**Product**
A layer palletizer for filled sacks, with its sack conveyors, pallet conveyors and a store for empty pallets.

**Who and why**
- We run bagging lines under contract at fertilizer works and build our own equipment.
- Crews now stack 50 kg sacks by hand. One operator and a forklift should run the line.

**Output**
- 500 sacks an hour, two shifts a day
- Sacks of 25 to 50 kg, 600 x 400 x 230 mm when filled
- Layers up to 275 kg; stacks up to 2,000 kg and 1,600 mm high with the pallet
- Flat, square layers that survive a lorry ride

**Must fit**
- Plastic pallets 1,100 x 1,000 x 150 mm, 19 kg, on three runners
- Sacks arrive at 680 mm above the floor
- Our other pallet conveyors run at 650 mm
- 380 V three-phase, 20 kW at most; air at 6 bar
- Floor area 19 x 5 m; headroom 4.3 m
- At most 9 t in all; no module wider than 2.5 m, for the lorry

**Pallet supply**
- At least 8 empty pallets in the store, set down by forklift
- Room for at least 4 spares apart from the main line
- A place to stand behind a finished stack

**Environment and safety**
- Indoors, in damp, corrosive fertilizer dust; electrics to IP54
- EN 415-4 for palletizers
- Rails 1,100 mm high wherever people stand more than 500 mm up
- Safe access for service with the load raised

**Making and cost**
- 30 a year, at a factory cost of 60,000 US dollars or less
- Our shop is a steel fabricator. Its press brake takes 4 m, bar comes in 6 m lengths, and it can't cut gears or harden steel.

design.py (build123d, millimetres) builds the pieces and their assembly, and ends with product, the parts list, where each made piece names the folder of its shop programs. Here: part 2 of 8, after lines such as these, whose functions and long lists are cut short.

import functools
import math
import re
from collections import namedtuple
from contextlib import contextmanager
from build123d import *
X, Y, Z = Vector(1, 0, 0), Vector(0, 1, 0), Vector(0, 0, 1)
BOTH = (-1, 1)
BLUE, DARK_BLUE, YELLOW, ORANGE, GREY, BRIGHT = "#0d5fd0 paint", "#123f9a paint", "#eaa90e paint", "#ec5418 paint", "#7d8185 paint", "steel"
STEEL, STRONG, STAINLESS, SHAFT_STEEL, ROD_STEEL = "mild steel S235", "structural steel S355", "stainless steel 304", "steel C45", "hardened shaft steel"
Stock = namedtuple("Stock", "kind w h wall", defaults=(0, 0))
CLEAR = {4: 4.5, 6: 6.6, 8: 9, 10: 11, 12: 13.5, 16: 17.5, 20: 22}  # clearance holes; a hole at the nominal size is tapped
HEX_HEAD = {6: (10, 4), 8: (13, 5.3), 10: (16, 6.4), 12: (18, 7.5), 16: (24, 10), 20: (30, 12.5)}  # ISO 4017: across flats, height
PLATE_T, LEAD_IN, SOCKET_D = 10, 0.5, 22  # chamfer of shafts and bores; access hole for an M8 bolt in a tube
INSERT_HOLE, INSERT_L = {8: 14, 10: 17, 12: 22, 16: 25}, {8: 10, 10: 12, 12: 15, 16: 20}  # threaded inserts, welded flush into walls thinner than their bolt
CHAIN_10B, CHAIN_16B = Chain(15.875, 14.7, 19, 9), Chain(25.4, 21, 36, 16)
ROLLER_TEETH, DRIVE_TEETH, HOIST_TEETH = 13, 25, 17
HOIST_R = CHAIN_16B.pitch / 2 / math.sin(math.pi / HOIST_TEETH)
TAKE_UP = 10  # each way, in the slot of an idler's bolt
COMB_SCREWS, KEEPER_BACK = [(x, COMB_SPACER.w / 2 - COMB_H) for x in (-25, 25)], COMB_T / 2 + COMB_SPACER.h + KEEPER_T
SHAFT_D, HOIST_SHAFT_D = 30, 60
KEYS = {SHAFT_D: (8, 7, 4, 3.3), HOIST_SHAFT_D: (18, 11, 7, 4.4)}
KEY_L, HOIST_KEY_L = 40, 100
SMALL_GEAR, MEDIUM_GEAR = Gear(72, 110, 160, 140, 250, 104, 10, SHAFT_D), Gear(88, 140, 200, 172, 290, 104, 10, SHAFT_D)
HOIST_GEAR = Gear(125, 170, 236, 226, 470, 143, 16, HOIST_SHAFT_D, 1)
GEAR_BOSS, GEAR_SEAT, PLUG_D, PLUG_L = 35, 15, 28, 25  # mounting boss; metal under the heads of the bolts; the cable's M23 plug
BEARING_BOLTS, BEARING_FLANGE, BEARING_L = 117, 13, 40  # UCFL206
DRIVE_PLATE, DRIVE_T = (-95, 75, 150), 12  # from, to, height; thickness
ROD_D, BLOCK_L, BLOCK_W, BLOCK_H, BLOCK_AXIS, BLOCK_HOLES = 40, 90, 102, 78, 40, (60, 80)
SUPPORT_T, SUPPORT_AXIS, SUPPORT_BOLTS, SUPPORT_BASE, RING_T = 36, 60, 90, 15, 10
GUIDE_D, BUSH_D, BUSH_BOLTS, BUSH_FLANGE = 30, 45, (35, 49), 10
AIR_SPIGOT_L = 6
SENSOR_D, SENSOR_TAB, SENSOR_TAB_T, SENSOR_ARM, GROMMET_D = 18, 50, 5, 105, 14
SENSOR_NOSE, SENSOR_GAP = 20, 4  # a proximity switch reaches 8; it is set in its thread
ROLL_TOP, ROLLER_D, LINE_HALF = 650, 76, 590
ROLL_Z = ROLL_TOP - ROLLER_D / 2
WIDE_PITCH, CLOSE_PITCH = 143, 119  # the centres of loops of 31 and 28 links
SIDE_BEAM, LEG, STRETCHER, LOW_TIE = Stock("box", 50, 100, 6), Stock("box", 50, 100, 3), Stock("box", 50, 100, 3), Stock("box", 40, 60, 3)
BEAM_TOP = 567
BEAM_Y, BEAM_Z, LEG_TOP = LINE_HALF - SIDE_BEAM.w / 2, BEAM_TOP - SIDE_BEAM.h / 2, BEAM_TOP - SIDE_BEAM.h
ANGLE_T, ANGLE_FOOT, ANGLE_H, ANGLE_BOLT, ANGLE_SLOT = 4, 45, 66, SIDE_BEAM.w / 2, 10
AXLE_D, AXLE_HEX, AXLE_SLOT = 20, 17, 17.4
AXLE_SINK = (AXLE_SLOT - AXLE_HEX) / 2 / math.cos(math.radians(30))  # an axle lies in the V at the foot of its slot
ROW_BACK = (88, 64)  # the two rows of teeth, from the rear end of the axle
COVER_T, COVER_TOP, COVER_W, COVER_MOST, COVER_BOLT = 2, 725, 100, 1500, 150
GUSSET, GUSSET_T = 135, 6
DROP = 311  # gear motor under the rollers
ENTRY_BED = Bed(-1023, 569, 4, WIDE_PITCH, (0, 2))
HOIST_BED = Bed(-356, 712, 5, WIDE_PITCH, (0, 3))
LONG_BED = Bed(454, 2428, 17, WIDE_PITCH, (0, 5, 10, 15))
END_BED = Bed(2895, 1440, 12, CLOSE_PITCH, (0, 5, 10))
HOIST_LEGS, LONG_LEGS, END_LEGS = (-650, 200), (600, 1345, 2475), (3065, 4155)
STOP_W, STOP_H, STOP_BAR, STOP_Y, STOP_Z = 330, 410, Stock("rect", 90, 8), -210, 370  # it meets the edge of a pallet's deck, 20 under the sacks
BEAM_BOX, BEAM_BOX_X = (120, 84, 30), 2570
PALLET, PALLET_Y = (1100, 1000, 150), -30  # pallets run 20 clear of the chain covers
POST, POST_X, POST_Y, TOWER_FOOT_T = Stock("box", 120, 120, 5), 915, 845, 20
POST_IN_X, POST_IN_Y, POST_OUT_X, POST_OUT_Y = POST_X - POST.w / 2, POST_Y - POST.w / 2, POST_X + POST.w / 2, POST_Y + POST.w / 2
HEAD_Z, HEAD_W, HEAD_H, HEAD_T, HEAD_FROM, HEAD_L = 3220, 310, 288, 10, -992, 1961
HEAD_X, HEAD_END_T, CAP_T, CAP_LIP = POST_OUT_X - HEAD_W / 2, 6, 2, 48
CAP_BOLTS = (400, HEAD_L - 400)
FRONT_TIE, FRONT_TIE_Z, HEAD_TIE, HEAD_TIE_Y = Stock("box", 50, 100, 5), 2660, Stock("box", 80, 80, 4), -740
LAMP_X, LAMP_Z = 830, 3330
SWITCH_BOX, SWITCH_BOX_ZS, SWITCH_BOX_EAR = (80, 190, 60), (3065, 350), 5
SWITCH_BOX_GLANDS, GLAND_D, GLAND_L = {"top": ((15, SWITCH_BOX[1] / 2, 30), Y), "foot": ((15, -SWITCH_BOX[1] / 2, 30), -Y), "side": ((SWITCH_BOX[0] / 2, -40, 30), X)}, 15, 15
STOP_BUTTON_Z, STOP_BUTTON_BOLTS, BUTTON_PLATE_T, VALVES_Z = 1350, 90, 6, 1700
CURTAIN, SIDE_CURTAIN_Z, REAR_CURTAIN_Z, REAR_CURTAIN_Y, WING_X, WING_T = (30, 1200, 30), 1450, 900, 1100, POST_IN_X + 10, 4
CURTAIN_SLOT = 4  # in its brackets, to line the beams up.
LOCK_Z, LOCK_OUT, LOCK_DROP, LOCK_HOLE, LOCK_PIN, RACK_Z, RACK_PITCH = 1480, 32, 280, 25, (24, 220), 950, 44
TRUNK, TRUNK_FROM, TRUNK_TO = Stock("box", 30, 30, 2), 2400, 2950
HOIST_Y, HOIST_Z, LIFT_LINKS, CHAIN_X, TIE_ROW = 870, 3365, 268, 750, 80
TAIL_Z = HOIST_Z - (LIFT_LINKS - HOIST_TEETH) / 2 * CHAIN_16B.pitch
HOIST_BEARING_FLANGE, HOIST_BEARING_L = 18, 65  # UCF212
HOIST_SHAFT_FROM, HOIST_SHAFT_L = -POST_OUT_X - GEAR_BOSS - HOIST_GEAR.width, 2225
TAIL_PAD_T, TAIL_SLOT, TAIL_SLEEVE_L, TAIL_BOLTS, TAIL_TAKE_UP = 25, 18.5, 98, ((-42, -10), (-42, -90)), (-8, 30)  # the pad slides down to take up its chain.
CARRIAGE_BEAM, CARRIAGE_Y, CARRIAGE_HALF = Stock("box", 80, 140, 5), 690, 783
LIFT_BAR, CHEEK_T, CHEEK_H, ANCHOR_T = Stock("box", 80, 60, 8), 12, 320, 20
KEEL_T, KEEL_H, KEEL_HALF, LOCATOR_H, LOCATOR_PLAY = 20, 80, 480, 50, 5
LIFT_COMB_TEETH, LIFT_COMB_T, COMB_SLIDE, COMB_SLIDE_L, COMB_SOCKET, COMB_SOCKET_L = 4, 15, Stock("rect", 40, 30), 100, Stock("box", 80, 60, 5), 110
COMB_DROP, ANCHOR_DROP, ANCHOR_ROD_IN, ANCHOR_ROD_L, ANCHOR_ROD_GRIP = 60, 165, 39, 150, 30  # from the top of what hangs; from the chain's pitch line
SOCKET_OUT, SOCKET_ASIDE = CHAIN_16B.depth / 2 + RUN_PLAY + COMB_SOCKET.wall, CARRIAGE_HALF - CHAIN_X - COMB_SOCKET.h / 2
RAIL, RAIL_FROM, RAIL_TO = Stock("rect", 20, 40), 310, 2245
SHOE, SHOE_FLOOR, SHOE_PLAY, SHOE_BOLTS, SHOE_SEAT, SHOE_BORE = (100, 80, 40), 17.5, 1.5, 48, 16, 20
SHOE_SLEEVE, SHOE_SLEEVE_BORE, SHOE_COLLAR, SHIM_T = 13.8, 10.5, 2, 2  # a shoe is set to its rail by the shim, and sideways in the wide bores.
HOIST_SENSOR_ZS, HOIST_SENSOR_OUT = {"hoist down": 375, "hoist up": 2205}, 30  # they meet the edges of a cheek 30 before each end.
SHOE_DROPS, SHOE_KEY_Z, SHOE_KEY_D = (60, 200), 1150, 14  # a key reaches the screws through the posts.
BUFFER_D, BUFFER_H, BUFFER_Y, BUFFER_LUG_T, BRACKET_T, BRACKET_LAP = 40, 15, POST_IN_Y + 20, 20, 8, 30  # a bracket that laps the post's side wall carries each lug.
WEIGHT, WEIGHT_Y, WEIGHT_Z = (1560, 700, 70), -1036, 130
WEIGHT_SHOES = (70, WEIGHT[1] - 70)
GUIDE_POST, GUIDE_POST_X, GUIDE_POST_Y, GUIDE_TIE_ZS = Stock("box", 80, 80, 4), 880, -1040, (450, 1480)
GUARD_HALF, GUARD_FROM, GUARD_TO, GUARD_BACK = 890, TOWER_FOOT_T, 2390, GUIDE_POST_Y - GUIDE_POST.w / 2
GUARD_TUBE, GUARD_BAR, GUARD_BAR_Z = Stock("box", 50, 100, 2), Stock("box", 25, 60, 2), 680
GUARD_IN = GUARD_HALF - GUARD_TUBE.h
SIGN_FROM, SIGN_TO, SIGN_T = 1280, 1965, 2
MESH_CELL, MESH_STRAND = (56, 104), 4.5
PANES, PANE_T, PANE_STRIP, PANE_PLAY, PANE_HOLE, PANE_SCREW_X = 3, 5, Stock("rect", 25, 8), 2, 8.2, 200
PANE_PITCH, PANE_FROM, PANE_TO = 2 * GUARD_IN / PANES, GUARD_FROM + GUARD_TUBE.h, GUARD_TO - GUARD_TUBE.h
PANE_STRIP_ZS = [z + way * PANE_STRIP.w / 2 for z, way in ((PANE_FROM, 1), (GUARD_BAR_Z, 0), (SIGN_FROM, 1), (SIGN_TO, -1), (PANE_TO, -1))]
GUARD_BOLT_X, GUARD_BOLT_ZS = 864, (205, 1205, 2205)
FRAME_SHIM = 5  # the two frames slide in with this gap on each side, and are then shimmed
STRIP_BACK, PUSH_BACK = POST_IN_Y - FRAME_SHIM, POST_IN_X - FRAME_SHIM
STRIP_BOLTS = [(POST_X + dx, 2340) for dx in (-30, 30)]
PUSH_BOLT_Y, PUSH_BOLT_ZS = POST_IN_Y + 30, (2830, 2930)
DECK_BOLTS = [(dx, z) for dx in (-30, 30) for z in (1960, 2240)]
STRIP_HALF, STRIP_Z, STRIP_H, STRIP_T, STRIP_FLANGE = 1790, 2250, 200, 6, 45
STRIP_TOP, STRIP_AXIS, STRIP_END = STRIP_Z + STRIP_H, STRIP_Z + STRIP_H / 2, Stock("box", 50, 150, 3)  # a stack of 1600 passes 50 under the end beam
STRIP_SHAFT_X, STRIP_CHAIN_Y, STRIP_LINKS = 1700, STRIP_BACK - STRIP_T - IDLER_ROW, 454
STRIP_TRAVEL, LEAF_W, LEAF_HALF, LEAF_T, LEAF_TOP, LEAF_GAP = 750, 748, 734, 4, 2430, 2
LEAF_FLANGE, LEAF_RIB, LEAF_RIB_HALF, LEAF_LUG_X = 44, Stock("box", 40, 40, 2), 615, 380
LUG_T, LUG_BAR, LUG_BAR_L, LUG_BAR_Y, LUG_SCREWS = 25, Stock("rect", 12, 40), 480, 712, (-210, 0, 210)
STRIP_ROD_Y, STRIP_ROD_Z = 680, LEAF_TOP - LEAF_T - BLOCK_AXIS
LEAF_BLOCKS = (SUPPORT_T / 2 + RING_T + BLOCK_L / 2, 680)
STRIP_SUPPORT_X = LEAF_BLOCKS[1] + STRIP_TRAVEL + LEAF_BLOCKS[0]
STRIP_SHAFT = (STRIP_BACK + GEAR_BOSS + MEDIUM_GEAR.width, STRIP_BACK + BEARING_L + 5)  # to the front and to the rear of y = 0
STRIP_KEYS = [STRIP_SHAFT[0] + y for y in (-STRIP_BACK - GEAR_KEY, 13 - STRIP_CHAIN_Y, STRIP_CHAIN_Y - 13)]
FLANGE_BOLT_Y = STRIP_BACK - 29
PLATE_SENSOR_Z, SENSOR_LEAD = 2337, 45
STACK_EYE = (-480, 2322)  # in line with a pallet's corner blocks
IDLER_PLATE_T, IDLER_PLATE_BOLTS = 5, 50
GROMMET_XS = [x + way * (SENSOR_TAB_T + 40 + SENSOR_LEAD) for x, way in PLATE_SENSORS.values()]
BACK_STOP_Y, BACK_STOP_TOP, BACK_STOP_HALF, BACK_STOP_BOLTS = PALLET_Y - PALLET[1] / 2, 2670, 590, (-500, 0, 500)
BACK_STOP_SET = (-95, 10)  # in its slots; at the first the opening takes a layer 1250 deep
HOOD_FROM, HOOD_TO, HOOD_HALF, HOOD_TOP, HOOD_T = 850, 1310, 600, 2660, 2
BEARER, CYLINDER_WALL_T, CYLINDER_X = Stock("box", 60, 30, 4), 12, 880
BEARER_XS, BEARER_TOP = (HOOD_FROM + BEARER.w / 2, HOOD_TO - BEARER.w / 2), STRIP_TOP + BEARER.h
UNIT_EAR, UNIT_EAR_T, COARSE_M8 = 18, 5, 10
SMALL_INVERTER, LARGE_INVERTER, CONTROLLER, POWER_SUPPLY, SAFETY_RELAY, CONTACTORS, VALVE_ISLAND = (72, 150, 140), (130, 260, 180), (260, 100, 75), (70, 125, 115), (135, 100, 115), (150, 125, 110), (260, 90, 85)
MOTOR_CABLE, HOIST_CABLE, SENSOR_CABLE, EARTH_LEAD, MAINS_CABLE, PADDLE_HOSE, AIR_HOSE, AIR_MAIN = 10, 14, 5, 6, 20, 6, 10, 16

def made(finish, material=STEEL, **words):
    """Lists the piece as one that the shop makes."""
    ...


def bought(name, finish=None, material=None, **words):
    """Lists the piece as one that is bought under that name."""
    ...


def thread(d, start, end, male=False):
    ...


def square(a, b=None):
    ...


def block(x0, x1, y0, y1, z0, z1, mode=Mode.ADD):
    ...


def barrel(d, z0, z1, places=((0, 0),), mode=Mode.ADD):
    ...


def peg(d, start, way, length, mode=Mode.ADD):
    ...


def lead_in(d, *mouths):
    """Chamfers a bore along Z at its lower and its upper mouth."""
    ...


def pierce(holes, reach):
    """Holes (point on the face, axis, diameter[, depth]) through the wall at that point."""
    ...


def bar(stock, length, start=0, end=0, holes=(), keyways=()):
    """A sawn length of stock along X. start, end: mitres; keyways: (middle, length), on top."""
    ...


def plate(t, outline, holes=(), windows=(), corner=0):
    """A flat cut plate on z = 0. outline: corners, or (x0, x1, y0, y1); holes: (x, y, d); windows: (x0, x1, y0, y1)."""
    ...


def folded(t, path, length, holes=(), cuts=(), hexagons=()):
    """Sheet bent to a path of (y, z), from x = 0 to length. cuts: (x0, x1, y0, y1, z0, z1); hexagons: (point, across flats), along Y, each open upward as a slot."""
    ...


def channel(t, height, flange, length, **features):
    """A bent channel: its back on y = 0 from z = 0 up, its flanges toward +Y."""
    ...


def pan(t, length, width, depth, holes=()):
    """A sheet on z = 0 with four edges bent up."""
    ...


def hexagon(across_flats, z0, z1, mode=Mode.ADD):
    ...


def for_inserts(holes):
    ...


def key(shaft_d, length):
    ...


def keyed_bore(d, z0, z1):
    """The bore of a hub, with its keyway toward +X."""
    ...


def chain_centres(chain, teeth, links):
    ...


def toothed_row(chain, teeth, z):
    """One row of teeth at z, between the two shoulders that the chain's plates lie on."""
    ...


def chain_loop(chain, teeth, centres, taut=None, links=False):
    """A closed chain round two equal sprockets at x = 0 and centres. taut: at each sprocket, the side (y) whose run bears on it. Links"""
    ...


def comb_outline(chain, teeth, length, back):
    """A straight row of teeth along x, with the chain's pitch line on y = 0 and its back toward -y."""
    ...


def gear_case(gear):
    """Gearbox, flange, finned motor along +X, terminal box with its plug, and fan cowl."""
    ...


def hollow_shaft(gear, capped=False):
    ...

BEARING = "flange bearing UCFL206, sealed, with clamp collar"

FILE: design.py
@bought(BEARING, "#27405e paint", "cast iron")
def make_flange_bearing():
    ears = [(0, side * BEARING_BOLTS / 2) for side in BOTH]
    with BuildPart() as housing:
        with BuildSketch() as oval:
            Polygon((36, -18), (36, 18), (12, 74), (-12, 74), (-36, 18), (-36, -18), (-12, -74), (12, -74), align=None)
            fillet(oval.vertices(), 14)
        extrude(amount=BEARING_FLANGE)
        barrel(78, 0, 31)
        barrel(44.1, 0, 31, mode=Mode.SUBTRACT)
        barrel(CLEAR[12], 0, BEARING_FLANGE, ears, Mode.SUBTRACT)
    return housing.part


def inner_ring(bore, outside, length):
    with BuildPart() as ring:
        barrel(outside, 2, length)
        barrel(bore, 0, length, mode=Mode.SUBTRACT)
        lead_in(bore, 2, length)
    return ring.part


@bought(BEARING, BRIGHT, "bearing steel 100Cr6")
def make_bearing_ring():
    return inner_ring(SHAFT_D, 44, BEARING_L)


def drive_holes(gear=SMALL_GEAR):
    """(x, y, d) of the tapped holes for a gear motor, and of those for a flange bearing."""
    return [(x, y, gear.bolt) for x, y in square(gear.square)], [(0, side * BEARING_BOLTS / 2, 12) for side in BOTH]


@made(BLUE)
def make_drive_plate():
    """Takes a gear motor or a flange bearing; the shaft comes in through the slot."""
    x0, x1, high = DRIVE_PLATE
    slot = SHAFT_D + 8
    return plate(DRIVE_T, (x0, x1, -high / 2, high / 2), [(0, 0, slot), *sum(drive_holes(), [])], [(0, x1, -slot / 2, slot / 2)], corner=5)


# Linear guides and cylinders

@bought("ball bushing block SC40UU", "aluminium", "aluminium 6061-T6", threads=[thread(10, (x, y, BLOCK_AXIS), (x, y, BLOCK_AXIS - 25)) for x, y in square(*BLOCK_HOLES)])
def make_bushing_block():
    with BuildPart() as body:
        block(-BLOCK_L / 2, BLOCK_L / 2, -BLOCK_W / 2, BLOCK_W / 2, BLOCK_AXIS - 62, BLOCK_AXIS)
        block(-BLOCK_L / 2, BLOCK_L / 2, -30, 30, BLOCK_AXIS - BLOCK_H, 0)
        peg(ROD_D + 0.04, (-BLOCK_L / 2, 0, 0), X, BLOCK_L, Mode.SUBTRACT)
        barrel(10, BLOCK_AXIS - 25, BLOCK_AXIS, square(*BLOCK_HOLES), Mode.SUBTRACT)
    return body.part


@bought("shaft support SK40, slit clamp with its screw", "aluminium", "aluminium 6061-T6")
def make_rod_clamp():
    with BuildPart() as body:
        block(-SUPPORT_T / 2, SUPPORT_T / 2, -57, 57, -SUPPORT_AXIS, SUPPORT_BASE - SUPPORT_AXIS)
        block(-SUPPORT_T / 2, SUPPORT_T / 2, -30, 30, -SUPPORT_AXIS, 36)
        peg(ROD_D, (-SUPPORT_T / 2, 0, 0), X, SUPPORT_T, Mode.SUBTRACT)
        block(-SUPPORT_T / 2, SUPPORT_T / 2, -1, 1, 0, 36, Mode.SUBTRACT)
        barrel(CLEAR[12], -SUPPORT_AXIS, 0, [(0, side * SUPPORT_BOLTS / 2) for side in BOTH], Mode.SUBTRACT)
    return body.part


@bought("rubber buffer ring 60 x 39 x 10", "black rubber", "rubber NR")
def make_buffer_ring():
    with BuildPart() as ring:
        peg(60, (0, 0, 0), X, RING_T)
        peg(ROD_D - 1, (0, 0, 0), X, RING_T, Mode.SUBTRACT)
    return ring.part


@bought("flanged ball bushing LMH30LUU", BRIGHT, "bearing steel 100Cr6")
def make_flanged_bushing():
    with BuildPart() as bush:
        with BuildSketch():
            Circle(37)
            Rectangle(51, 74, mode=Mode.INTERSECT)
        extrude(amount=BUSH_FLANGE)
        barrel(BUSH_D, BUSH_FLANGE - 123, 0)
        barrel(GUIDE_D + 0.04, -123, BUSH_FLANGE, mode=Mode.SUBTRACT)
        lead_in(GUIDE_D + 0.04, BUSH_FLANGE - 123, BUSH_FLANGE)
        barrel(CLEAR[6], 0, BUSH_FLANGE, square(*BUSH_BOLTS), Mode.SUBTRACT)
    return bush.part


def cylinder_threads(air):
    return [thread(air.bolt, (x, y, 0), (x, y, -25)) for x, y in square(air.square)]


def cylinder_barrel(air, stroke):
    """A fluted profile between two end caps. The front face is z = 0; the rod comes out along +Z."""
    with BuildPart() as body:
        with BuildSketch():
            RectangleRounded(air.side, air.side, 6)
        extrude(amount=-air.length - stroke)
        with BuildSketch(Plane.XY.offset(-40)):
            with PolarLocations(air.side / 2, 4):
                with GridLocations(0, air.side / 2, 1, 2):
                    Rectangle(air.side / 12, air.side / 10)
        extrude(amount=80 - air.length - stroke, mode=Mode.SUBTRACT)
        barrel(air.bore + 0.1, -70 - stroke, -40, mode=Mode.SUBTRACT)
        barrel(air.spigot, 0, AIR_SPIGOT_L)
        barrel(air.rod + 0.1, -40, AIR_SPIGOT_L, mode=Mode.SUBTRACT)
        barrel(air.bolt, -25, 0, square(air.square), Mode.SUBTRACT)
    return body.part


def cylinder_rod(air, stroke, out):
    """Piston and rod, drawn in; the rod's tapped end stands out by out."""
    with BuildPart() as rod:
        barrel(air.bore, -70 - stroke, -40 - stroke)
        barrel(air.rod, -40 - stroke, out)
        barrel(10, out - 25, out, mode=Mode.SUBTRACT)
    return rod.part


def guide_holes(air, apart):
    """(x, y, d) in a plate for a cylinder between two flanged bushings."""
    holes = [(0, 0, air.spigot + 1), *[(x, y, CLEAR[air.bolt]) for x, y in square(air.square)]]
    return holes + [(x, 0, BUSH_D + 0.4) for x in (-apart / 2, apart / 2)] + [(side * apart / 2 + x, y, 6) for side in BOTH for x, y in square(*BUSH_BOLTS)]


def guide_rod(length):
    return bar(Stock("round", GUIDE_D), length, holes=[((0, 0, 0), X, 10, 25)])


# Sensors

def sensor_barrel():
    with BuildPart() as body:
        barrel(SENSOR_D, -SENSOR_NOSE, 40)
        hexagon(24, 0, 4)
    return body.part


SENSOR_THREAD = [thread(SENSOR_D, (0, 0, 0), (0, 0, -SENSOR_NOSE), male=True)]


@bought("photocell M18, 24 V", "#c9a227 plastic", "PBT-GF30", threads=SENSOR_THREAD)
def make_photocell():
    return sensor_barrel()


@bought("safety light beam M18, 24 V; sender or receiver of a pair", "#c9a227 plastic", "PBT-GF30", threads=SENSOR_THREAD)
def make_light_beam():
    return sensor_barrel()


@bought("inductive proximity switch M18, 24 V", "chrome", "brass C360", threads=SENSOR_THREAD)
def make_proximity_switch():
    return sensor_barrel()


@bought("rubber grommet for a hole of 14 in 6 mm plate", "black rubber", "rubber EPDM")
def make_grommet():
    with BuildPart() as grommet:
        barrel(GROMMET_D, 0, STRIP_T)
        barrel(GROMMET_D + 1, -2, 0)
        barrel(GROMMET_D + 6, STRIP_T, STRIP_T + 2)
        barrel(6, -2, STRIP_T + 2, mode=Mode.SUBTRACT)
    return grommet.part


@made(BLUE)
def make_sensor_tab():
    return plate(SENSOR_TAB_T, (-SENSOR_TAB / 2, SENSOR_TAB / 2, -SENSOR_TAB / 2, SENSOR_TAB / 2), [(0, 0, SENSOR_D)])


@made(BLUE)
def make_sensor_arm():
    """Holds a photocell under the gap between two rollers."""
    return plate(SENSOR_TAB_T, (-SENSOR_ARM, SENSOR_TAB / 2, -SENSOR_TAB / 2, SENSOR_TAB / 2), [(0, 0, SENSOR_D)])


@bought("safety light curtain type 4, 1200 high, resolution 30, 24 V, IP65; sender or receiver of a pair", "black paint", "aluminium 6063-T6", grams=1400)
def make_light_curtain():
    wide, high, deep = CURTAIN
    with BuildPart() as case:
        block(-wide / 2, wide / 2, -high / 2 - UNIT_EAR, high / 2 + UNIT_EAR, 0, UNIT_EAR_T)
        block(-wide / 2, wide / 2, -high / 2, high / 2, 0, deep)
        block(-8, 8, 10 - high / 2, high / 2 - 10, deep - 1, deep, Mode.SUBTRACT)
        with BuildSketch():
            with Locations(*unit_ears(CURTAIN)):
                SlotCenterToCenter(CURTAIN_SLOT, CLEAR[4], rotation=90)
        extrude(amount=UNIT_EAR_T, mode=Mode.SUBTRACT)
    return case.part


@made(BLUE)
def make_button_plate():
    """Takes a stop button."""
    return plate(BUTTON_PLATE_T, (-36, 36, -100, 60), [(0, side * STOP_BUTTON_BOLTS / 2, 4) for side in BOTH], corner=5)


@made(BLUE)
def make_foot():
    return plate(PLATE_T, (-60, 60, -35, 75), [(0, 52, CLEAR[16])], corner=6)


@made(BLUE)
def make_anchor_tab():
    """Lies on the floor beside a leg, and takes an M16 anchor."""
    return plate(PLATE_T, [(-30, 0), (30, 0), (30, 50), (20, 60), (-20, 60), (-30, 50)], [(0, 35, CLEAR[16])])


@bought("earth stud M8 for welding, with nut and washers", "zinc steel")
def make_earth_stud():
    with BuildPart() as stud:
        barrel(16, 0, 4)
        hexagon(HEX_HEAD[8][0], 4, 11)
        barrel(8, 0, 20)
    return stud.part


# Pallet roller conveyors

def roller_xs(bed):
    return [(bed.length - (bed.count - 1) * bed.pitch) / 2 + k * bed.pitch for k in range(bed.count)]


def bolt_xs(bed):
    return [roller_xs(bed)[k] + bed.pitch / 2 for k in bed.bolts]


def roller_shell(span, front):
    """A tube on two sealed bearings, with a twin sprocket; z = 0 is the front end of its axle."""
    rear = span - ROW_BACK[0] - 14
    with BuildPart() as shell:
        barrel(ROLLER_D, front, rear)
        chamfer(shell.edges().filter_by(GeomType.CIRCLE), 2)
        barrel(44, rear, span - ROW_BACK[1])
        for back in ROW_BACK:
            toothed_row(CHAIN_10B, ROLLER_TEETH, span - back)
        barrel(ROLLER_D - 6, front + 16, rear - 16, mode=Mode.SUBTRACT)
        barrel(AXLE_D + 0.1, 0, span, mode=Mode.SUBTRACT)
    return shell.part


def roller_axle(span, rail_t):
    with BuildPart() as axle:
        hexagon(AXLE_HEX, 0, span)
        barrel(AXLE_D, rail_t + 0.3, span - rail_t - 0.3)
    return axle.part


PALLET_ROLLER = "pallet conveyor roller 76 x 3, zinc plated, on sealed ball bearings, twin sprocket 10B 13 teeth, hexagon axle"


@bought(PALLET_ROLLER, "zinc steel")
def make_pallet_roller():
    return roller_shell(2 * LINE_HALF, SIDE_BEAM.w - 2)


@bought(PALLET_ROLLER, BRIGHT)
def make_pallet_roller_axle():
    return roller_axle(2 * LINE_HALF, ANGLE_T)


@bought("roller chain 10B, loop of 31 links", "blackened steel", SHAFT_STEEL)
def make_wide_roller_chain():
    return chain_loop(CHAIN_10B, ROLLER_TEETH, WIDE_PITCH)


@bought("roller chain 10B, loop of 28 links", "blackened steel", SHAFT_STEEL)
def make_close_roller_chain():
    return chain_loop(CHAIN_10B, ROLLER_TEETH, CLOSE_PITCH)


@bought("roller chain 10B, loop of 43 links", "blackened steel", SHAFT_STEEL)
def make_gap_roller_chain():
    return chain_loop(CHAIN_10B, ROLLER_TEETH, 2 * CLOSE_PITCH)


@bought("roller chain 10B, loop of 55 links", "blackened steel", SHAFT_STEEL)
def make_drop_chain():
    return chain_loop(CHAIN_10B, ROLLER_TEETH, math.hypot(CLOSE_PITCH, DROP))


ROLLER_MOTOR = "helical-bevel gear motor 0.75 kW 380 V IP55, 25:1, solid shaft 30, with 10 N m brake and encoder"
PINION_SCREW = -22


@bought(ROLLER_MOTOR, ORANGE, "cast iron", grams=27000)
def make_roller_gear_motor():
    return gear_case(SMALL_GEAR)


def solid_shaft():
    with BuildPart() as shaft:
        barrel(SHAFT_D + 26, 2, GEAR_BOSS + SMALL_GEAR.width)
        barrel(SHAFT_D, -ROW_BACK[0] - 12, 2)
        with BuildSketch(Plane((SHAFT_D / 2 - KEYS[SHAFT_D][2], 0, -ROW_BACK[1] - 6), x_dir=Z, z_dir=X)):
            SlotOverall(KEY_L, KEYS[SHAFT_D][0])
        extrude(amount=KEYS[SHAFT_D][2], mode=Mode.SUBTRACT)
    return shaft.part


@bought(ROLLER_MOTOR, BRIGHT, SHAFT_STEEL)
def make_roller_motor_output():
    return solid_shaft()


@bought("twin sprocket 10B, 13 hardened teeth, bored 30 H7 with keyway", "blackened steel", SHAFT_STEEL, threads=[thread(8, (-25, 0, PINION_SCREW), (-SHAFT_D / 2, 0, PINION_SCREW))])
def make_roller_pinion():
    rows = ROW_BACK[0] - ROW_BACK[1]
    with BuildPart() as wheel:
        barrel(50, PINION_SCREW - 10, rows)
        for z in (0, rows):
            toothed_row(CHAIN_10B, ROLLER_TEETH, z)
        keyed_bore(SHAFT_D, -50, 50)
        peg(8, (0, 0, PINION_SCREW), -X, 30, Mode.SUBTRACT)
    return wheel.part


def axle_angle(bed):
    slots = [(x - ANGLE_SLOT / 2, x + ANGLE_SLOT / 2, ANGLE_BOLT - CLEAR[6] / 2, ANGLE_BOLT + CLEAR[6] / 2, 0, ANGLE_T) for x in bolt_xs(bed)]
    axles = [((x, 0, ROLL_Z + AXLE_SINK - BEAM_TOP), AXLE_SLOT) for x in roller_xs(bed)]
    return folded(ANGLE_T, [(0, ANGLE_H), (0, 0), (ANGLE_FOOT, 0)], bed.length, cuts=slots, hexagons=axles)


def covers(bed):
    """How many chain covers a bed has, and their length."""
    count = math.ceil(bed.length / COVER_MOST)
    return count, bed.length / count


def cover_bolt_xs(bed):
    count, length = covers(bed)
    return [k * length + x for k in range(count) for x in (COVER_BOLT, length - COVER_BOLT)]


def chain_cover(bed):
    path = [(COVER_T, BEAM_Z - 25), (COVER_T, COVER_TOP), (-COVER_W, COVER_TOP), (-COVER_W, ROLL_TOP + 10)]
    return folded(COVER_T, [(y, z - BEAM_Z) for y, z in path], covers(bed)[1], [((x, 0, 0), Y, CLEAR[6]) for x in cover_bolt_xs(bed)[:2]])


def side_beam(start, length, *beds):
    """Tapped on top for the axle angles on either side of the line, and on one face for the chain covers."""
    tops = [((bed.start - start + x, 0, SIDE_BEAM.h / 2), Z, 6) for bed in beds for x in bolt_xs(bed)]
    return bar(SIDE_BEAM, length, holes=tops + [((bed.start - start + x, SIDE_BEAM.w / 2, 0), Y, 6) for bed in beds for x in cover_bolt_xs(bed)])


@made(YELLOW)
def make_entry_axle_angle():
    return axle_angle(ENTRY_BED)


@made(YELLOW)
def make_hoist_axle_angle():
    return axle_angle(HOIST_BED)


@made(YELLOW)
def make_long_axle_angle():
    return axle_angle(LONG_BED)


@made(YELLOW)
def make_end_axle_angle():
    return axle_angle(END_BED)


@made(YELLOW)
def make_entry_chain_cover():
    return chain_cover(ENTRY_BED)


@made(YELLOW)
def make_hoist_chain_cover():
    return chain_cover(HOIST_BED)


@made(YELLOW)
def make_long_chain_cover():
    return chain_cover(LONG_BED)


@made(YELLOW)
def make_end_chain_cover():
    return chain_cover(END_BED)


@made(BLUE)
def make_hoist_side_beam():
    return side_beam(ENTRY_BED.start, LONG_BED.start - 6 - ENTRY_BED.start, ENTRY_BED, HOIST_BED)


@made(BLUE)
def make_long_side_beam():
    return side_beam(LONG_BED.start, LONG_BED.length, LONG_BED)


@made(BLUE)
def make_end_side_beam():
    return side_beam(END_BED.start, END_BED.length, END_BED)


@made(BLUE)
def make_conveyor_cross_beam():
    return bar(STRETCHER, 2 * (LINE_HALF - SIDE_BEAM.w))


@made(BLUE)
def make_conveyor_leg():
    return bar(LEG, LEG_TOP - PLATE_T)


@made(BLUE)
def make_conveyor_gusset():
    return plate(GUSSET_T, [(0, 0), (0, -GUSSET), (6, -GUSSET), (GUSSET - 15, -6), (GUSSET - 15, 0)])


@made(BLUE)
def make_long_stretcher():
    return bar(STRETCHER, LONG_LEGS[2] - LONG_LEGS[1] - LEG.h)


@made(BLUE)
def make_end_stretcher():
    return bar(LOW_TIE, END_LEGS[1] - END_LEGS[0] - LEG.h)


@made(BLUE)
def make_conveyor_low_tie():
    return bar(LOW_TIE, 2 * (LINE_HALF - SIDE_BEAM.w))


@made(BLUE)
def make_roller_motor_plate():
    return plate(PLATE_T, (-85, 85, -80, LEG_TOP - ROLL_Z + DROP), [(0, 0, SHAFT_D + 12), *drive_holes()[0]], corner=5)


@made(BLUE)
def make_beam_box():
    return pan(COVER_T, *BEAM_BOX)


@made(YELLOW)
def make_pallet_stop():
    return bar(STOP_BAR, STOP_H - STOP_BAR.h)


@made(YELLOW)
def make_pallet_stop_top():
    return bar(STOP_BAR, STOP_W)


def pallet():
    """A moulded four-way pallet on three runners, with a slotted and ribbed deck."""
    long, wide, high = PALLET
    with BuildPart() as body:
        with BuildSketch():
            RectangleRounded(long, wide, 20)
        extrude(amount=high)
        for side in BOTH:
            block(side * 120, side * 410, -wide, wide, 28, high - 36, Mode.SUBTRACT)
            block(-long, long, side * 75, side * 350, 0, high - 36, Mode.SUBTRACT)
        with BuildSketch(Plane.XY.offset(high)):
            with Locations((0, -270), (0, 270), (-430, 0), (430, 0)):
                with GridLocations(42, 135, 5, 2):
                    Rectangle(18, 115)
        extrude(amount=-36, mode=Mode.SUBTRACT)
        with BuildSketch(Plane.XY.offset(high)):
            with GridLocations(530, 0, 2, 1):
                with GridLocations(36, 470, 7, 2):
                    Rectangle(10, 420)
        extrude(amount=-6, mode=Mode.SUBTRACT)
    return body.part


@bought("plastic pallet 1100 x 1000 x 150, blue", "#3f5fd8 plastic", "HDPE", prop=True, grams=19000)
def make_blue_pallet():
    return pallet()


# Tower

def post_holes(side, front):
    """The holes of a post, in its own coordinates: X runs up, Y to the front, Z to the right."""
    half, inward = POST.w / 2, -1 if front else 1
    holes = [((z - TOWER_FOOT_T, inward * half, x - POST_X), Y, INSERT_HOLE[12]) for x, z in STRIP_BOLTS]
    holes += [((z - TOWER_FOOT_T, inward * (POST_Y - PUSH_BOLT_Y), -side * half), Z, INSERT_HOLE[12]) for z in PUSH_BOLT_ZS]
    holes += [((TAIL_Z + dz - TOWER_FOOT_T, inward * (POST_Y - HOIST_Y - dy), -side * half), Z, INSERT_HOLE[16]) for dy, dz in TAIL_BOLTS]
    holes += [((LOCK_Z - TOWER_FOOT_T, -inward * LOCK_OUT, face * half), Z, LOCK_HOLE) for face in BOTH]
    holes += [((SHOE_KEY_Z - TOWER_FOOT_T, y, z), Z, SHOE_KEY_D) for y, z in square(SHOE_BOLTS, POST.w)]
    holes += [((SIDE_CURTAIN_Z + dz - TOWER_FOOT_T, inward * half, 0), Y, 4) for _, dz in unit_ears(CURTAIN)]
    if not front:
        holes += [((z - TOWER_FOOT_T, -half, dx), Y, INSERT_HOLE[12]) for dx, z in DECK_BOLTS]
    if side < 0 and not front:
        holes += [((STOP_BUTTON_Z + way * STOP_BUTTON_BOLTS / 2 - TOWER_FOOT_T, 0, -half), Z, 4) for way in BOTH]
        holes += [((VALVES_Z + dz - TOWER_FOOT_T, 0, -half), Z, 4) for _, dz in unit_ears(VALVE_ISLAND)]
    if front and side > 0:
        holes += [((z + dz - TOWER_FOOT_T, -25, half), Z, 4) for z in SWITCH_BOX_ZS for dz in (-80, 80)]
    return holes


@made(BLUE)
def make_front_left_post():
    return bar(POST, HEAD_Z - TOWER_FOOT_T, holes=post_holes(-1, True))


@made(BLUE)
def make_front_right_post():
    return bar(POST, HEAD_Z - TOWER_FOOT_T, holes=post_holes(1, True))


@made(BLUE)
def make_rear_left_post():
    return bar(POST, HEAD_Z - TOWER_FOOT_T, holes=post_holes(-1, False))


@made(BLUE)
def make_rear_right_post():
    return bar(POST, HEAD_Z - TOWER_FOOT_T, holes=post_holes(1, False))


@made(BLUE)
def make_front_tower_foot():
    return plate(TOWER_FOOT_T, (-110, 110, GUARD_BACK + POST_Y - 15, 140), [(x, y, CLEAR[16]) for x in (-78, 78) for y in (-105, 105)], corner=10)


@made(BLUE)
def make_rear_tower_foot():
    return plate(TOWER_FOOT_T, (-110, 110, -140, 140), [(x, y, CLEAR[16]) for x, y in square(156, 210)], corner=10)


@made(BLUE)
def make_tower_tie():
    return bar(FRONT_TIE, 2 * POST_IN_X)


@made(BLUE)
def make_head_tie():
    return bar(HEAD_TIE, 2 * HEAD_X - HEAD_W)


@made(BLUE)
def make_head_side():
    """A wall of a head's trough. The hoist shaft drops into its slot; the rear idler slides in another to take up the head chain."""
    front, rear, axis, slot, bolt = -HOIST_Y - HEAD_FROM, HOIST_Y - HEAD_FROM, HOIST_Z - HEAD_Z, HOIST_SHAFT_D + 8, CLEAR[20] / 2
    holes = [(front + a, axis + b, d) for a, b, d in for_inserts(drive_holes(HOIST_GEAR)[0])] + [(front, axis, slot), *[(x, HEAD_H - 24, 8) for x in CAP_BOLTS]]
    slots = [(front - slot / 2, front + slot / 2, axis, HEAD_H), (rear - bolt - TAKE_UP, rear + bolt + TAKE_UP, axis - bolt, axis + bolt)]
    return plate(HEAD_T, (0, HEAD_L, 0, HEAD_H), holes, slots)


@made(BLUE)
def make_head_floor():
    """The chains leave through its windows."""
    half, rows = HEAD_W / 2 - HEAD_T, (CHAIN_X - HEAD_X, HEAD_X - CHAIN_X)
    windows = [(x - 90, x + 90, y - 22, y + 22) for x in (-HOIST_Y - HEAD_FROM, HOIST_Y - HEAD_FROM) for y in rows]
    return plate(HEAD_T, (0, HEAD_L, -half, half), windows=windows)


@made(BLUE)
def make_head_end():
    """Any of the four takes the signal lamp."""
    return plate(HEAD_END_T, (-HEAD_W / 2, HEAD_W / 2, 0, HEAD_H), [(LAMP_X - HEAD_X, LAMP_Z - HEAD_Z + dz, 6) for dz in (-45, -20)], corner=3)


@made(YELLOW)
def make_head_cap():
    wide = HEAD_W + 2 * CAP_T
    holes = [((x - HEAD_L / 2, side * wide / 2, 24 + 2 * CAP_T), Y, CLEAR[8]) for x in CAP_BOLTS for side in BOTH]
    return pan(CAP_T, HEAD_L + 2 * (HEAD_END_T + CAP_T + 3), wide, CAP_LIP, holes)


@made(BLUE)
def make_post_bracket():
    return plate(BRACKET_T, [(0, 0), (0, -160), (10, -160), (90, -10), (90, 0)])


@made(BLUE)
def make_guide_post():
    holes = [((z - TOWER_FOOT_T, GUIDE_POST.w / 2, GUARD_BOLT_X - GUIDE_POST_X), Y, INSERT_HOLE[8]) for z in GUARD_BOLT_ZS]
    return bar(GUIDE_POST, GUARD_TO - TOWER_FOOT_T, holes=holes)


@made(BLUE)
def make_guide_post_cap():
    return plate(PLATE_T, (-GUIDE_POST.w / 2, GUIDE_POST.w / 2, GUARD_BACK, -POST_OUT_Y))


@made(BLUE)
def make_guide_post_tie():
    return bar(Stock("box", 50, 100, 3), -POST_OUT_Y - GUARD_BACK - GUIDE_POST.w)


@made(BRIGHT)
def make_carriage_rail():
    return bar(RAIL, RAIL_TO - RAIL_FROM)


@made(BRIGHT)
def make_counterweight_rail():
    return bar(RAIL, GUARD_TO - 50)


@made(BLUE)
def make_tail_pad():
    bolt, (up, down) = TAIL_SLOT / 2, TAIL_TAKE_UP
    return plate(TAIL_PAD_T, [(-75, -122), (-10, -122), (35, -35), (35, 50), (-75, 50)], [(0, 0, 20)], [(x - bolt, x + bolt, y + up - bolt, y + down + bolt) for x, y in TAIL_BOLTS], corner=10)


@made(BLUE)
def make_buffer_lug():
    half = BUFFER_Y - POST_IN_Y + BRACKET_T
    return plate(BUFFER_LUG_T, (0, 80, -half, half), [(POST_IN_X - CARRIAGE_HALF - CHEEK_T, 0, 8)])


@bought("pack of slotted steel shims 140 x 40, 5 thick, picked to fit", BRIGHT)
def make_frame_shim():
    return plate(FRAME_SHIM, (-70, 70, -20, 20), windows=[(side * 23, side * 57, -CLEAR[12] / 2, CLEAR[12] / 2) for side in BOTH])


@made(BLUE)
def make_lock_pad():
    return plate(PLATE_T, (-POST.w / 2, POST.w / 2, -55, 55), [(LOCK_OUT, 0, LOCK_HOLE + 1)], corner=6)


@made(BLUE)
def make_pin_rack():
    return plate(PLATE_T, (-RACK_PITCH, RACK_PITCH, -RACK_PITCH, RACK_PITCH), [(x, y, LOCK_HOLE) for x, y in square(RACK_PITCH)])


@bought("locking pin 24 x 220 with head and ball catch, hardened", "zinc steel", "alloy steel 42CrMo4")
def make_locking_pin():
    d, long = LOCK_PIN
    with BuildPart() as pin:
        barrel(d, -long, 0)
        chamfer(pin.edges().sort_by(Axis.Z)[0], 3)
        barrel(1.5 * d, 0, 20)
    return pin.part


@made(BLUE)
def make_curtain_wing():
    half = CURTAIN[1] / 2 + 25
    return plate(WING_T, (POST_OUT_Y - REAR_CURTAIN_Y, 20, -half, half), [(x, y, 4) for x, y in unit_ears(CURTAIN)], corner=5)


@bought("rubber buffer 40 x 15 with M8 stud", "black rubber", "rubber NR", threads=[thread(8, (0, 0, 0), (0, 0, -10), male=True)])
def make_buffer():
    with BuildPart() as buffer:
        barrel(BUFFER_D, 0, BUFFER_H)
        barrel(8, -10, 0)
    return buffer.part


@made(BLUE)
def make_hoist_sensor_bracket():
    return folded(SENSOR_TAB_T, [(-20, 0), (HOIST_SENSOR_OUT, 0), (HOIST_SENSOR_OUT, 90)], SENSOR_TAB, [((SENSOR_TAB / 2, 0, 0), Z, SENSOR_D)])


@made("black paint")
def make_cable_trunk():
    return bar(TRUNK, TRUNK_TO - TRUNK_FROM)


@bought("sensor junction box IP65, 24 V, with three cable glands M12", "white plastic", "PC")
def make_junction_box():
    wide, high, deep = SWITCH_BOX
    with BuildPart() as box:
        with BuildSketch():
            RectangleRounded(wide, high, 8)
        extrude(amount=deep)
        fillet(box.faces().sort_by(Axis.Z)[-1].edges(), 5)
        block(-wide / 2 + 4, wide / 2 - 4, -66, 66, 4, deep - 4, Mode.SUBTRACT)
        barrel(CLEAR[4], 0, deep, [(-10, -80), (-10, 80)], Mode.SUBTRACT)
        barrel(12, SWITCH_BOX_EAR, deep, [(-10, -80), (-10, 80)], Mode.SUBTRACT)
        for point, way in SWITCH_BOX_GLANDS.values():
            peg(GLAND_D, point, way, GLAND_L)
            peg(SENSOR_CABLE, point, way, GLAND_L, Mode.SUBTRACT)
    return box.part


LAMP_OUT, LAMP_D, LAMP_TIERS = 36, 50, (250, 380, 440, 570)
SIGNAL_TOWER = "signal tower 24 V 3 W, green and red LED, on its pole and wall bracket"


@bought(SIGNAL_TOWER, "white plastic", "PC")
def make_lamp_pole():
    with BuildPart() as pole:
        block(-15, 15, LAMP_OUT - 14, LAMP_OUT, -60, 30)
        block(-15, 15, -12, LAMP_OUT, 0, 30)
        barrel(20, 0, LAMP_TIERS[0])
        barrel(LAMP_D, LAMP_TIERS[0], LAMP_TIERS[1])
        pierce([((0, LAMP_OUT, dz), Y, CLEAR[6]) for dz in (-45, -20)], 15)
    return pole.part


def lamp_tier(high):
    with BuildPart() as tier:
        barrel(LAMP_D, 0, high)
        chamfer(tier.edges().sort_by(Axis.Z)[-1], 2)
    return tier.part


@bought(SIGNAL_TOWER, "#1f9e45 plastic", "PC")
def make_green_lens():
    return lamp_tier(LAMP_TIERS[2] - LAMP_TIERS[1])


@bought(SIGNAL_TOWER, "#d32a1c plastic", "PC")
def make_red_lens():
    return lamp_tier(LAMP_TIERS[3] - LAMP_TIERS[2])


# Hoist

HOIST_MOTOR = "helical-bevel gear motor 5.5 kW 380 V IP55, 50:1, keyed hollow shaft 60 with clamp collar, with encoder and a brake that holds 4000 N m at the output"
HOIST_KEYS = [x - HOIST_SHAFT_FROM for x in (-POST_OUT_X - 115, -CHAIN_X - TIE_ROW / 2, CHAIN_X + TIE_ROW / 2)]


@bought(HOIST_MOTOR, ORANGE, "cast iron", grams=150000)
def make_hoist_gear_motor():
    return gear_case(HOIST_GEAR)


@bought(HOIST_MOTOR, "blackened steel", SHAFT_STEEL)
def make_hoist_motor_output():
    return hollow_shaft(HOIST_GEAR)


@made("#8a7672 paint", SHAFT_STEEL)
def make_hoist_shaft():
    return bar(Stock("round", HOIST_SHAFT_D), HOIST_SHAFT_L, keyways=[(middle, HOIST_KEY_L) for middle in HOIST_KEYS])


@bought("parallel key DIN 6885 A 18 x 11 x 100", BRIGHT, SHAFT_STEEL)
def make_hoist_key():
    return key(HOIST_SHAFT_D, HOIST_KEY_L)


HOIST_BEARING = "flange bearing UCF212, sealed, with clamp collar"


@bought(HOIST_BEARING, "#2c3330 paint", "cast iron")
def make_hoist_bearing():
    with BuildPart() as housing:
        with BuildSketch():
            RectangleRounded(175, 175, 16)
        extrude(amount=HOIST_BEARING_FLANGE)
        barrel(138, 0, 48)
        chamfer(housing.faces().sort_by(Axis.Z)[-1].edges(), 10)
        barrel(78.1, 0, 48, mode=Mode.SUBTRACT)
        barrel(CLEAR[16], 0, HOIST_BEARING_FLANGE, square(HOIST_GEAR.square), Mode.SUBTRACT)
    return housing.part

@bought(HOIST_BEARING, "#5a2a20 paint", "bearing steel 100Cr6")
def make_hoist_bearing_ring():
    return inner_ring(HOIST_SHAFT_D, 78, HOIST_BEARING_L)


def twin_wheel():
    for z in (0, TIE_ROW):
        toothed_row(CHAIN_16B, HOIST_TEETH, z)
    barrel(96, 0, TIE_ROW)


@bought("twin sprocket 16B, 17 hardened teeth, bored 60 H7 with keyway", "blackened steel", SHAFT_STEEL, threads=[thread(8, (-48, 0, TIE_ROW / 2), (-HOIST_SHAFT_D / 2, 0, TIE_ROW / 2))])
def make_hoist_sprocket():
    with BuildPart() as wheel:
        twin_wheel()
        keyed_bore(HOIST_SHAFT_D, -50, 150)
        peg(8, (0, 0, TIE_ROW / 2), -X, 60, Mode.SUBTRACT)
    return wheel.part


REAR_IDLER = "twin idler sprocket 16B, 17 teeth, on sealed roller bearings and axle"
REAR_AXLE = (HEAD_X - HEAD_W / 2 + HEAD_T - CHAIN_X, POST_OUT_X - HEAD_T - CHAIN_X)


@bought(REAR_IDLER, "blackened steel", SHAFT_STEEL)
def make_rear_idler():
    with BuildPart() as wheel:
        twin_wheel()
        barrel(50.1, -50, 150, mode=Mode.SUBTRACT)
    return wheel.part


@bought(REAR_IDLER, BRIGHT, SHAFT_STEEL, threads=[thread(20, (0, 0, z), (0, 0, z + way * 40)) for z, way in zip(REAR_AXLE, (1, -1))])
def make_rear_idler_axle():
    with BuildPart() as axle:
        barrel(50, *REAR_AXLE)
        for z, way in zip(REAR_AXLE, (1, -1)):
            barrel(20, z, z + way * 40, mode=Mode.SUBTRACT)
    return axle.part


TAIL_IDLER = "idler sprocket 16B, 17 teeth, on a sealed ball bearing"


@bought(TAIL_IDLER, "blackened steel", SHAFT_STEEL)
def make_tail_idler():
    with BuildPart() as wheel:
        toothed_row(CHAIN_16B, HOIST_TEETH, POST_IN_X - TAIL_PAD_T - CHAIN_X)
        barrel(45.1, 0, TAIL_SLEEVE_L, mode=Mode.SUBTRACT)
    return wheel.part


@bought(TAIL_IDLER, BRIGHT, SHAFT_STEEL)
def make_tail_idler_sleeve():
    with BuildPart() as sleeve:
        barrel(45, 0, TAIL_SLEEVE_L)
        barrel(20.5, 0, TAIL_SLEEVE_L, mode=Mode.SUBTRACT)
    return sleeve.part


@bought(f"roller chain 16B, loop of {LIFT_LINKS} links", "blackened steel", SHAFT_STEEL)
def make_lift_chain():
    return chain_loop(CHAIN_16B, HOIST_TEETH, HOIST_Z - TAIL_Z, taut=(1, -1), links=True)


@bought("roller chain 16B, loop of 154 links", "blackened steel", SHAFT_STEEL)
def make_head_chain():
    return chain_loop(CHAIN_16B, HOIST_TEETH, 2 * HOIST_Y)


@made(BLUE, STRONG)
def make_carriage_beam():
    return bar(CARRIAGE_BEAM, 2 * CARRIAGE_HALF)


@made(BLUE, STRONG)
def make_lift_bar():
    return bar(LIFT_BAR, 2 * CARRIAGE_Y - CARRIAGE_BEAM.w)


@made(BLUE, STRONG)
def make_lift_bar_keel():
    return plate(KEEL_T, [(-KEEL_HALF, 0), (-KEEL_HALF, -10), (140 - KEEL_HALF, -KEEL_H), (KEEL_HALF - 140, -KEEL_H), (KEEL_HALF, -10), (KEEL_HALF, 0)])


@made(BLUE)
def make_pallet_locator():
    """Its slope centres a pallet as the bars rise under it."""
    return plate(PLATE_T, [(0, 0), (50, 0), (50, LOCATOR_H), (30, LOCATOR_H)])


@made(BLUE, STRONG)
def make_carriage_cheek():
    """Carries two shoes and a chain anchor; x runs outward from the post's middle, y up to the carriage's top."""
    inner = CARRIAGE_Y - CARRIAGE_BEAM.w / 2 - 10 - POST_Y
    outline = [(inner, 0), (inner, -170), (-60, -CHEEK_H), (55, -CHEEK_H), (140, -170), (140, 0)]
    return plate(CHEEK_T, outline, [(side * SHOE_BOLTS / 2, -drop, 8) for drop in SHOE_DROPS for side in BOTH] + [(LOCK_OUT, -LOCK_DROP, LOCK_HOLE + 3)], corner=6)


@made(BLUE, STRONG)
def make_carriage_anchor():
    """Stands on the lower nut of its rod; the chain's pitch line is y = 0."""
    return plate(ANCHOR_T, (-25, CARRIAGE_HALF - CHAIN_X, -ANCHOR_ROD_IN - 24, 24 - ANCHOR_ROD_IN), [(0, -ANCHOR_ROD_IN, CLEAR[16])])


WEIGHT_OUT = -HOIST_Y - HOIST_R - WEIGHT_Y - WEIGHT[2] / 2  # from the chain's pitch line to the counterweight


@made(YELLOW, STRONG)
def make_counterweight_anchor():
    """Reaches round the chain to its rod."""
    return plate(ANCHOR_T, (-60, 25, -ANCHOR_ROD_IN - 24, WEIGHT_OUT), [(0, -ANCHOR_ROD_IN, CLEAR[16])], [(-22, 25, -15, 15)])


@made(YELLOW)
def make_socket_stay():
    return plate(CHEEK_T, (SOCKET_OUT, WEIGHT_OUT, -COMB_SOCKET_L / 2, COMB_SOCKET_L / 2))


@made(BLUE, STRONG)
def make_comb_socket():
    return bar(COMB_SOCKET, COMB_SOCKET_L)


@made(BRIGHT, STRONG, threads=[thread(16, (0, 0, 0), (ANCHOR_ROD_GRIP + 4, 0, 0))])
def make_comb_slide():
    return bar(COMB_SLIDE, COMB_SLIDE_L, holes=[((0, 0, 0), X, 16, ANCHOR_ROD_GRIP + 10)])


@made(BRIGHT, STRONG)
def make_lift_comb():
    return plate(LIFT_COMB_T, comb_outline(CHAIN_16B, LIFT_COMB_TEETH, COMB_SLIDE_L, ANCHOR_ROD_IN - COMB_SLIDE.w / 2))


@bought(f"ROD M16x{ANCHOR_ROD_L}")
def make_anchor_rod():
    with BuildPart() as rod:
        barrel(16, -ANCHOR_ROD_L, 0)
    return rod.part


@made("white plastic", "acetal (POM)")
def make_guide_shoe():
    long, wide, deep = SHOE
    bolts = [(0, side * SHOE_BOLTS / 2) for side in BOTH]
    with BuildPart() as shoe:
        block(-long / 2, long / 2, -wide / 2, wide / 2, 0, deep)
        block(-long, long, -(RAIL.w + SHOE_PLAY) / 2, (RAIL.w + SHOE_PLAY) / 2, SHOE_FLOOR, deep, Mode.SUBTRACT)
        barrel(SHOE_SLEEVE + 0.2, 0, deep, bolts, Mode.SUBTRACT)
        barrel(SHOE_BORE, SHOE_SEAT, deep, bolts, Mode.SUBTRACT)
    return shoe.part


@bought("laminated steel shim 100 x 80 x 2, peeled to fit", BRIGHT)
def make_shoe_shim():
    long, wide, _ = SHOE
    return plate(SHIM_T, (-long / 2, long / 2, -wide / 2, wide / 2), [(0, side * SHOE_BOLTS / 2, CLEAR[8]) for side in BOTH])


@bought("steel compression sleeve with collar, 10.5 x 13.8 x 18", "zinc steel")
def make_shoe_sleeve():
    with BuildPart() as sleeve:
        barrel(SHOE_SLEEVE, 0, SHOE_SEAT)
        barrel(SHOE_BORE - 2, SHOE_SEAT, SHOE_SEAT + SHOE_COLLAR)
        barrel(SHOE_SLEEVE_BORE, 0, SHOE_SEAT + SHOE_COLLAR, mode=Mode.SUBTRACT)
    return sleeve.part


@made("#d98a12 paint")
def make_counterweight():
    wide, high, thick = WEIGHT
    with BuildPart() as slab:
        block(-wide / 2, wide / 2, 0, high, 0, thick)
        pierce([((side * wide / 2, y, thick / 2 + dz * SHOE_BOLTS / 2), X, 8, 18) for side in BOTH for y in WEIGHT_SHOES for dz in BOTH], 0)
    return slab.part


# Front guard

@made(YELLOW)
def make_guard_stile():
    """Its bolts bear on the rear wall, and are reached through the front one."""
    holes = [((z - GUARD_FROM, face * GUARD_TUBE.w / 2, GUARD_BOLT_X - GUARD_HALF + GUARD_TUBE.h / 2), Y, d) for z in GUARD_BOLT_ZS for face, d in zip(BOTH, (SOCKET_D, CLEAR[8]))]
    return bar(GUARD_TUBE, GUARD_TO - GUARD_FROM, holes=holes)


@made(YELLOW)
def make_guard_rail():
    return bar(GUARD_TUBE, 2 * GUARD_IN)


@made(YELLOW)
def make_guard_bar():
    return bar(GUARD_BAR, 2 * GUARD_IN)


@made(YELLOW)
def make_guard_sign():
    return plate(SIGN_T, (-GUARD_IN, GUARD_IN, 0, SIGN_TO - SIGN_FROM))


def expanded_metal(high):
    """A panel of diamond mesh between the guard's stiles."""
    long, tall = MESH_CELL
    columns, rows = int(2 * GUARD_IN / long), int(2 * high / tall) - 1
    a, b = long / 2 - MESH_STRAND / 2, tall / 2 * (1 - MESH_STRAND / long)
    middles = [((i - (columns - 1 - j % 2) / 2) * long, high / 2 + (j - (rows - 1) / 2) * tall / 2) for j in range(rows) for i in range(columns - j % 2)]
    diamonds = [Wire.make_polygon([(x - a, y), (x, y + b), (x + a, y), (x, y - b)]) for x, y in middles]
    with BuildPart() as panel:
        extrude(Face(Wire.make_polygon([(-GUARD_IN, 0), (GUARD_IN, 0), (GUARD_IN, high), (-GUARD_IN, high)]), diamonds), amount=SIGN_T, dir=Z, clean=False)
    return panel.part


@bought("expanded steel mesh 56 x 104, cut to size, upper", "#3a3a32 paint")
def make_upper_mesh():
    return expanded_metal(PANE_TO - SIGN_TO)


@bought("expanded steel mesh 56 x 104, cut to size, lower", "#3a3a32 paint")
def make_lower_mesh():
    return expanded_metal(SIGN_FROM - PANE_FROM)


PANE_XS, PANE_SCREWS = [(k + 0.5) * PANE_PITCH - GUARD_IN for k in range(PANES)], [(side * PANE_SCREW_X, z) for side in BOTH for z in PANE_STRIP_ZS]


@made(YELLOW)
def make_pane_strip():
    return bar(PANE_STRIP, 2 * GUARD_IN, holes=[((GUARD_IN + x + side * PANE_SCREW_X, 0, PANE_STRIP.h / 2), Z, 6) for x in PANE_XS for side in BOTH])


@bought(f"clear polycarbonate pane {PANE_T} mm, cut to size", "clear", "PC")
def make_guard_pane():
    half = PANE_PITCH / 2 - PANE_PLAY
    return plate(PANE_T, (-half, half, PANE_FROM + PANE_PLAY, PANE_TO - PANE_PLAY), [(x, z, PANE_HOLE) for x, z in PANE_SCREWS])


# Stripper

STRIP_IDLER_X = STRIP_SHAFT_X - chain_centres(CHAIN_10B, DRIVE_TEETH, STRIP_LINKS)


def top_bolt_xs(side):
    return [hand * x for x in BEARER_XS for hand in BOTH] + [x for x in BACK_STOP_BOLTS if side < 0]


def stripper_channel(side, drive_pattern):
    """The front (side -1) or rear channel; its own x runs with the line on the front one, against it on the rear."""
    along, axis = lambda x: STRIP_HALF - side * x, STRIP_AXIS - STRIP_Z
    holes = [((along(STRIP_SHAFT_X) + a, 0, axis + b), Y, d) for a, b, d in [(0, 0, SHAFT_D + 12), *for_inserts(drive_pattern)]]
    holes += [((along(hand * x), 0, z - STRIP_Z), Y, CLEAR[12]) for x, z in STRIP_BOLTS for hand in BOTH]
    holes += [((along(x), 0, PLATE_SENSOR_Z - STRIP_Z), Y, GROMMET_D) for x in GROMMET_XS if side > 0]
    holes += [((along(STACK_EYE[0]), 0, STACK_EYE[1] - STRIP_Z), Y, SENSOR_D)] * (side > 0)
    holes += [((along(x), STRIP_BACK - FLANGE_BOLT_Y, STRIP_H), Z, INSERT_HOLE[8]) for x in top_bolt_xs(side)]
    holes += [((along(hand * (CARRIAGE_HALF + CHEEK_T / 2)), STRIP_BACK - FLANGE_BOLT_Y, 0), Z, INSERT_HOLE[8]) for hand in BOTH]
    holes += [((along(STRIP_IDLER_X) + a, 0, axis + b), Y, 6) for a, b in square(IDLER_PLATE_BOLTS)]
    x, bolt = along(STRIP_IDLER_X), CLEAR[16] / 2
    return channel(STRIP_T, STRIP_H, STRIP_FLANGE, 2 * STRIP_HALF, holes=holes, cuts=[(x - bolt - TAKE_UP, x + bolt + TAKE_UP, 0, STRIP_T, axis - bolt, axis + bolt)])


@made(BLUE)
def make_stripper_front_channel():
    return stripper_channel(-1, drive_holes()[0])


@made(BLUE)
def make_stripper_rear_channel():
    return stripper_channel(1, drive_holes()[1])


@made(BLUE)
def make_stripper_end_beam():
    return bar(STRIP_END, 2 * STRIP_BACK)


@made(BLUE)
def make_rod_shelf():
    return plate(DRIVE_T, (-30, 30, -57, STRIP_BACK - STRIP_T - STRIP_ROD_Y), [(0, side * SUPPORT_BOLTS / 2, 12) for side in BOTH])


@made(BLUE)
def make_motor_shelf():
    return folded(5, [(-170, 0), (0, 0), (0, 45)], 640)


@made("chrome", ROD_STEEL)
def make_stripper_rod():
    return bar(Stock("round", ROD_D), 2 * STRIP_SUPPORT_X + SUPPORT_T)


@made(BRIGHT, SHAFT_STEEL)
def make_stripper_shaft():
    return bar(Stock("round", SHAFT_D), sum(STRIP_SHAFT), keyways=[(middle, KEY_L) for middle in STRIP_KEYS])


@made("stainless steel", STAINLESS)
def make_stripper_plate():
    """Its own x runs across the line; its leading edge is y = 0."""
    holes = [((LEAF_HALF + side * STRIP_ROD_Y + b, x - LEAF_GAP + a, 0), Z, CLEAR[10]) for side in BOTH for x in LEAF_BLOCKS for a, b in square(*BLOCK_HOLES)]
    holes += [((LEAF_HALF + side * LUG_BAR_Y, LEAF_LUG_X + dx - LEAF_GAP, 0), Z, CLEAR[6]) for side in BOTH for dx in LUG_SCREWS]
    notch = 3 * LEAF_T
    cuts = [(x, x + LEAF_HALF - LEAF_RIB_HALF, y, y + notch, -LEAF_FLANGE, 0) for x in (0, LEAF_HALF + LEAF_RIB_HALF) for y in (0, LEAF_W - notch)]
    return folded(LEAF_T, [(LEAF_W, -LEAF_FLANGE), (LEAF_W, 0), (0, 0), (0, -LEAF_FLANGE)], 2 * LEAF_HALF, holes, cuts)


@made("stainless steel", STAINLESS)
def make_stripper_rib():
    return bar(LEAF_RIB, 2 * LEAF_RIB_HALF)


@made(GREY)
def make_lug_bar():
    """Lies under a stripper plate from block to block, and takes the moment of its lug."""
    return bar(LUG_BAR, LUG_BAR_L, holes=[((LUG_BAR_L / 2 + dx, 0, LUG_BAR.h / 2), Z, 6, 22) for dx in LUG_SCREWS])


@made(GREY)
def make_chain_lug():
    """Hangs on a lug bar, and carries the keeper of the upper or the lower run."""
    face, drop = LUG_BAR_Y + LUG_BAR.w / 2 - STRIP_CHAIN_Y, LEAF_TOP - LEAF_T - STRIP_AXIS + 50
    return plate(LUG_T, [(face - LUG_BAR.w, -drop), (-KEEPER_BACK, -drop), (-KEEPER_BACK, 0), (face, 0), (face, -LUG_BAR.h), (face - LUG_BAR.w, -LUG_BAR.h)])


@made(BLUE)
def make_idler_plate():
    """Covers the slot of an idler's bolt; four bolts lock it once the chain is taken up."""
    bolt = CLEAR[6] / 2
    return plate(IDLER_PLATE_T, (-48, 48, -38, 38), [(0, 0, CLEAR[16])], [(x - bolt - TAKE_UP, x + bolt + TAKE_UP, y - bolt, y + bolt) for x, y in square(IDLER_PLATE_BOLTS)], corner=5)


@bought(f"roller chain 10B, loop of {STRIP_LINKS} links", "blackened steel", SHAFT_STEEL)
def make_stripper_chain():
    return chain_loop(CHAIN_10B, DRIVE_TEETH, STRIP_SHAFT_X - STRIP_IDLER_X, taut=(1, -1))


@made(BLUE)
def make_layer_back_stop():
    bolt, (near_end, far_end) = CLEAR[8] / 2, (-FLANGE_BOLT_Y - BACK_STOP_Y - shift for shift in BACK_STOP_SET)
    slots = [(BACK_STOP_HALF + x - bolt, BACK_STOP_HALF + x + bolt, far_end - bolt, near_end + bolt, 0, 5) for x in BACK_STOP_BOLTS]
    return folded(5, [(far_end - 15, 0), (0, 0), (0, BACK_STOP_TOP - STRIP_TOP)], 2 * BACK_STOP_HALF, cuts=slots)


# Squaring units

@made(BLUE)
def make_hood_bearer():
    half = STRIP_BACK - 5
    holes = [((half + side * FLANGE_BOLT_Y, 0, face * BEARER.h / 2), Z, d) for side in BOTH for face, d in zip(BOTH, (CLEAR[8], SOCKET_D))]
    return bar(BEARER, 2 * half, holes=holes + [((half + side * (HOOD_HALF + 24), 0, BEARER.h / 2), Z, INSERT_HOLE[8]) for side in BOTH])
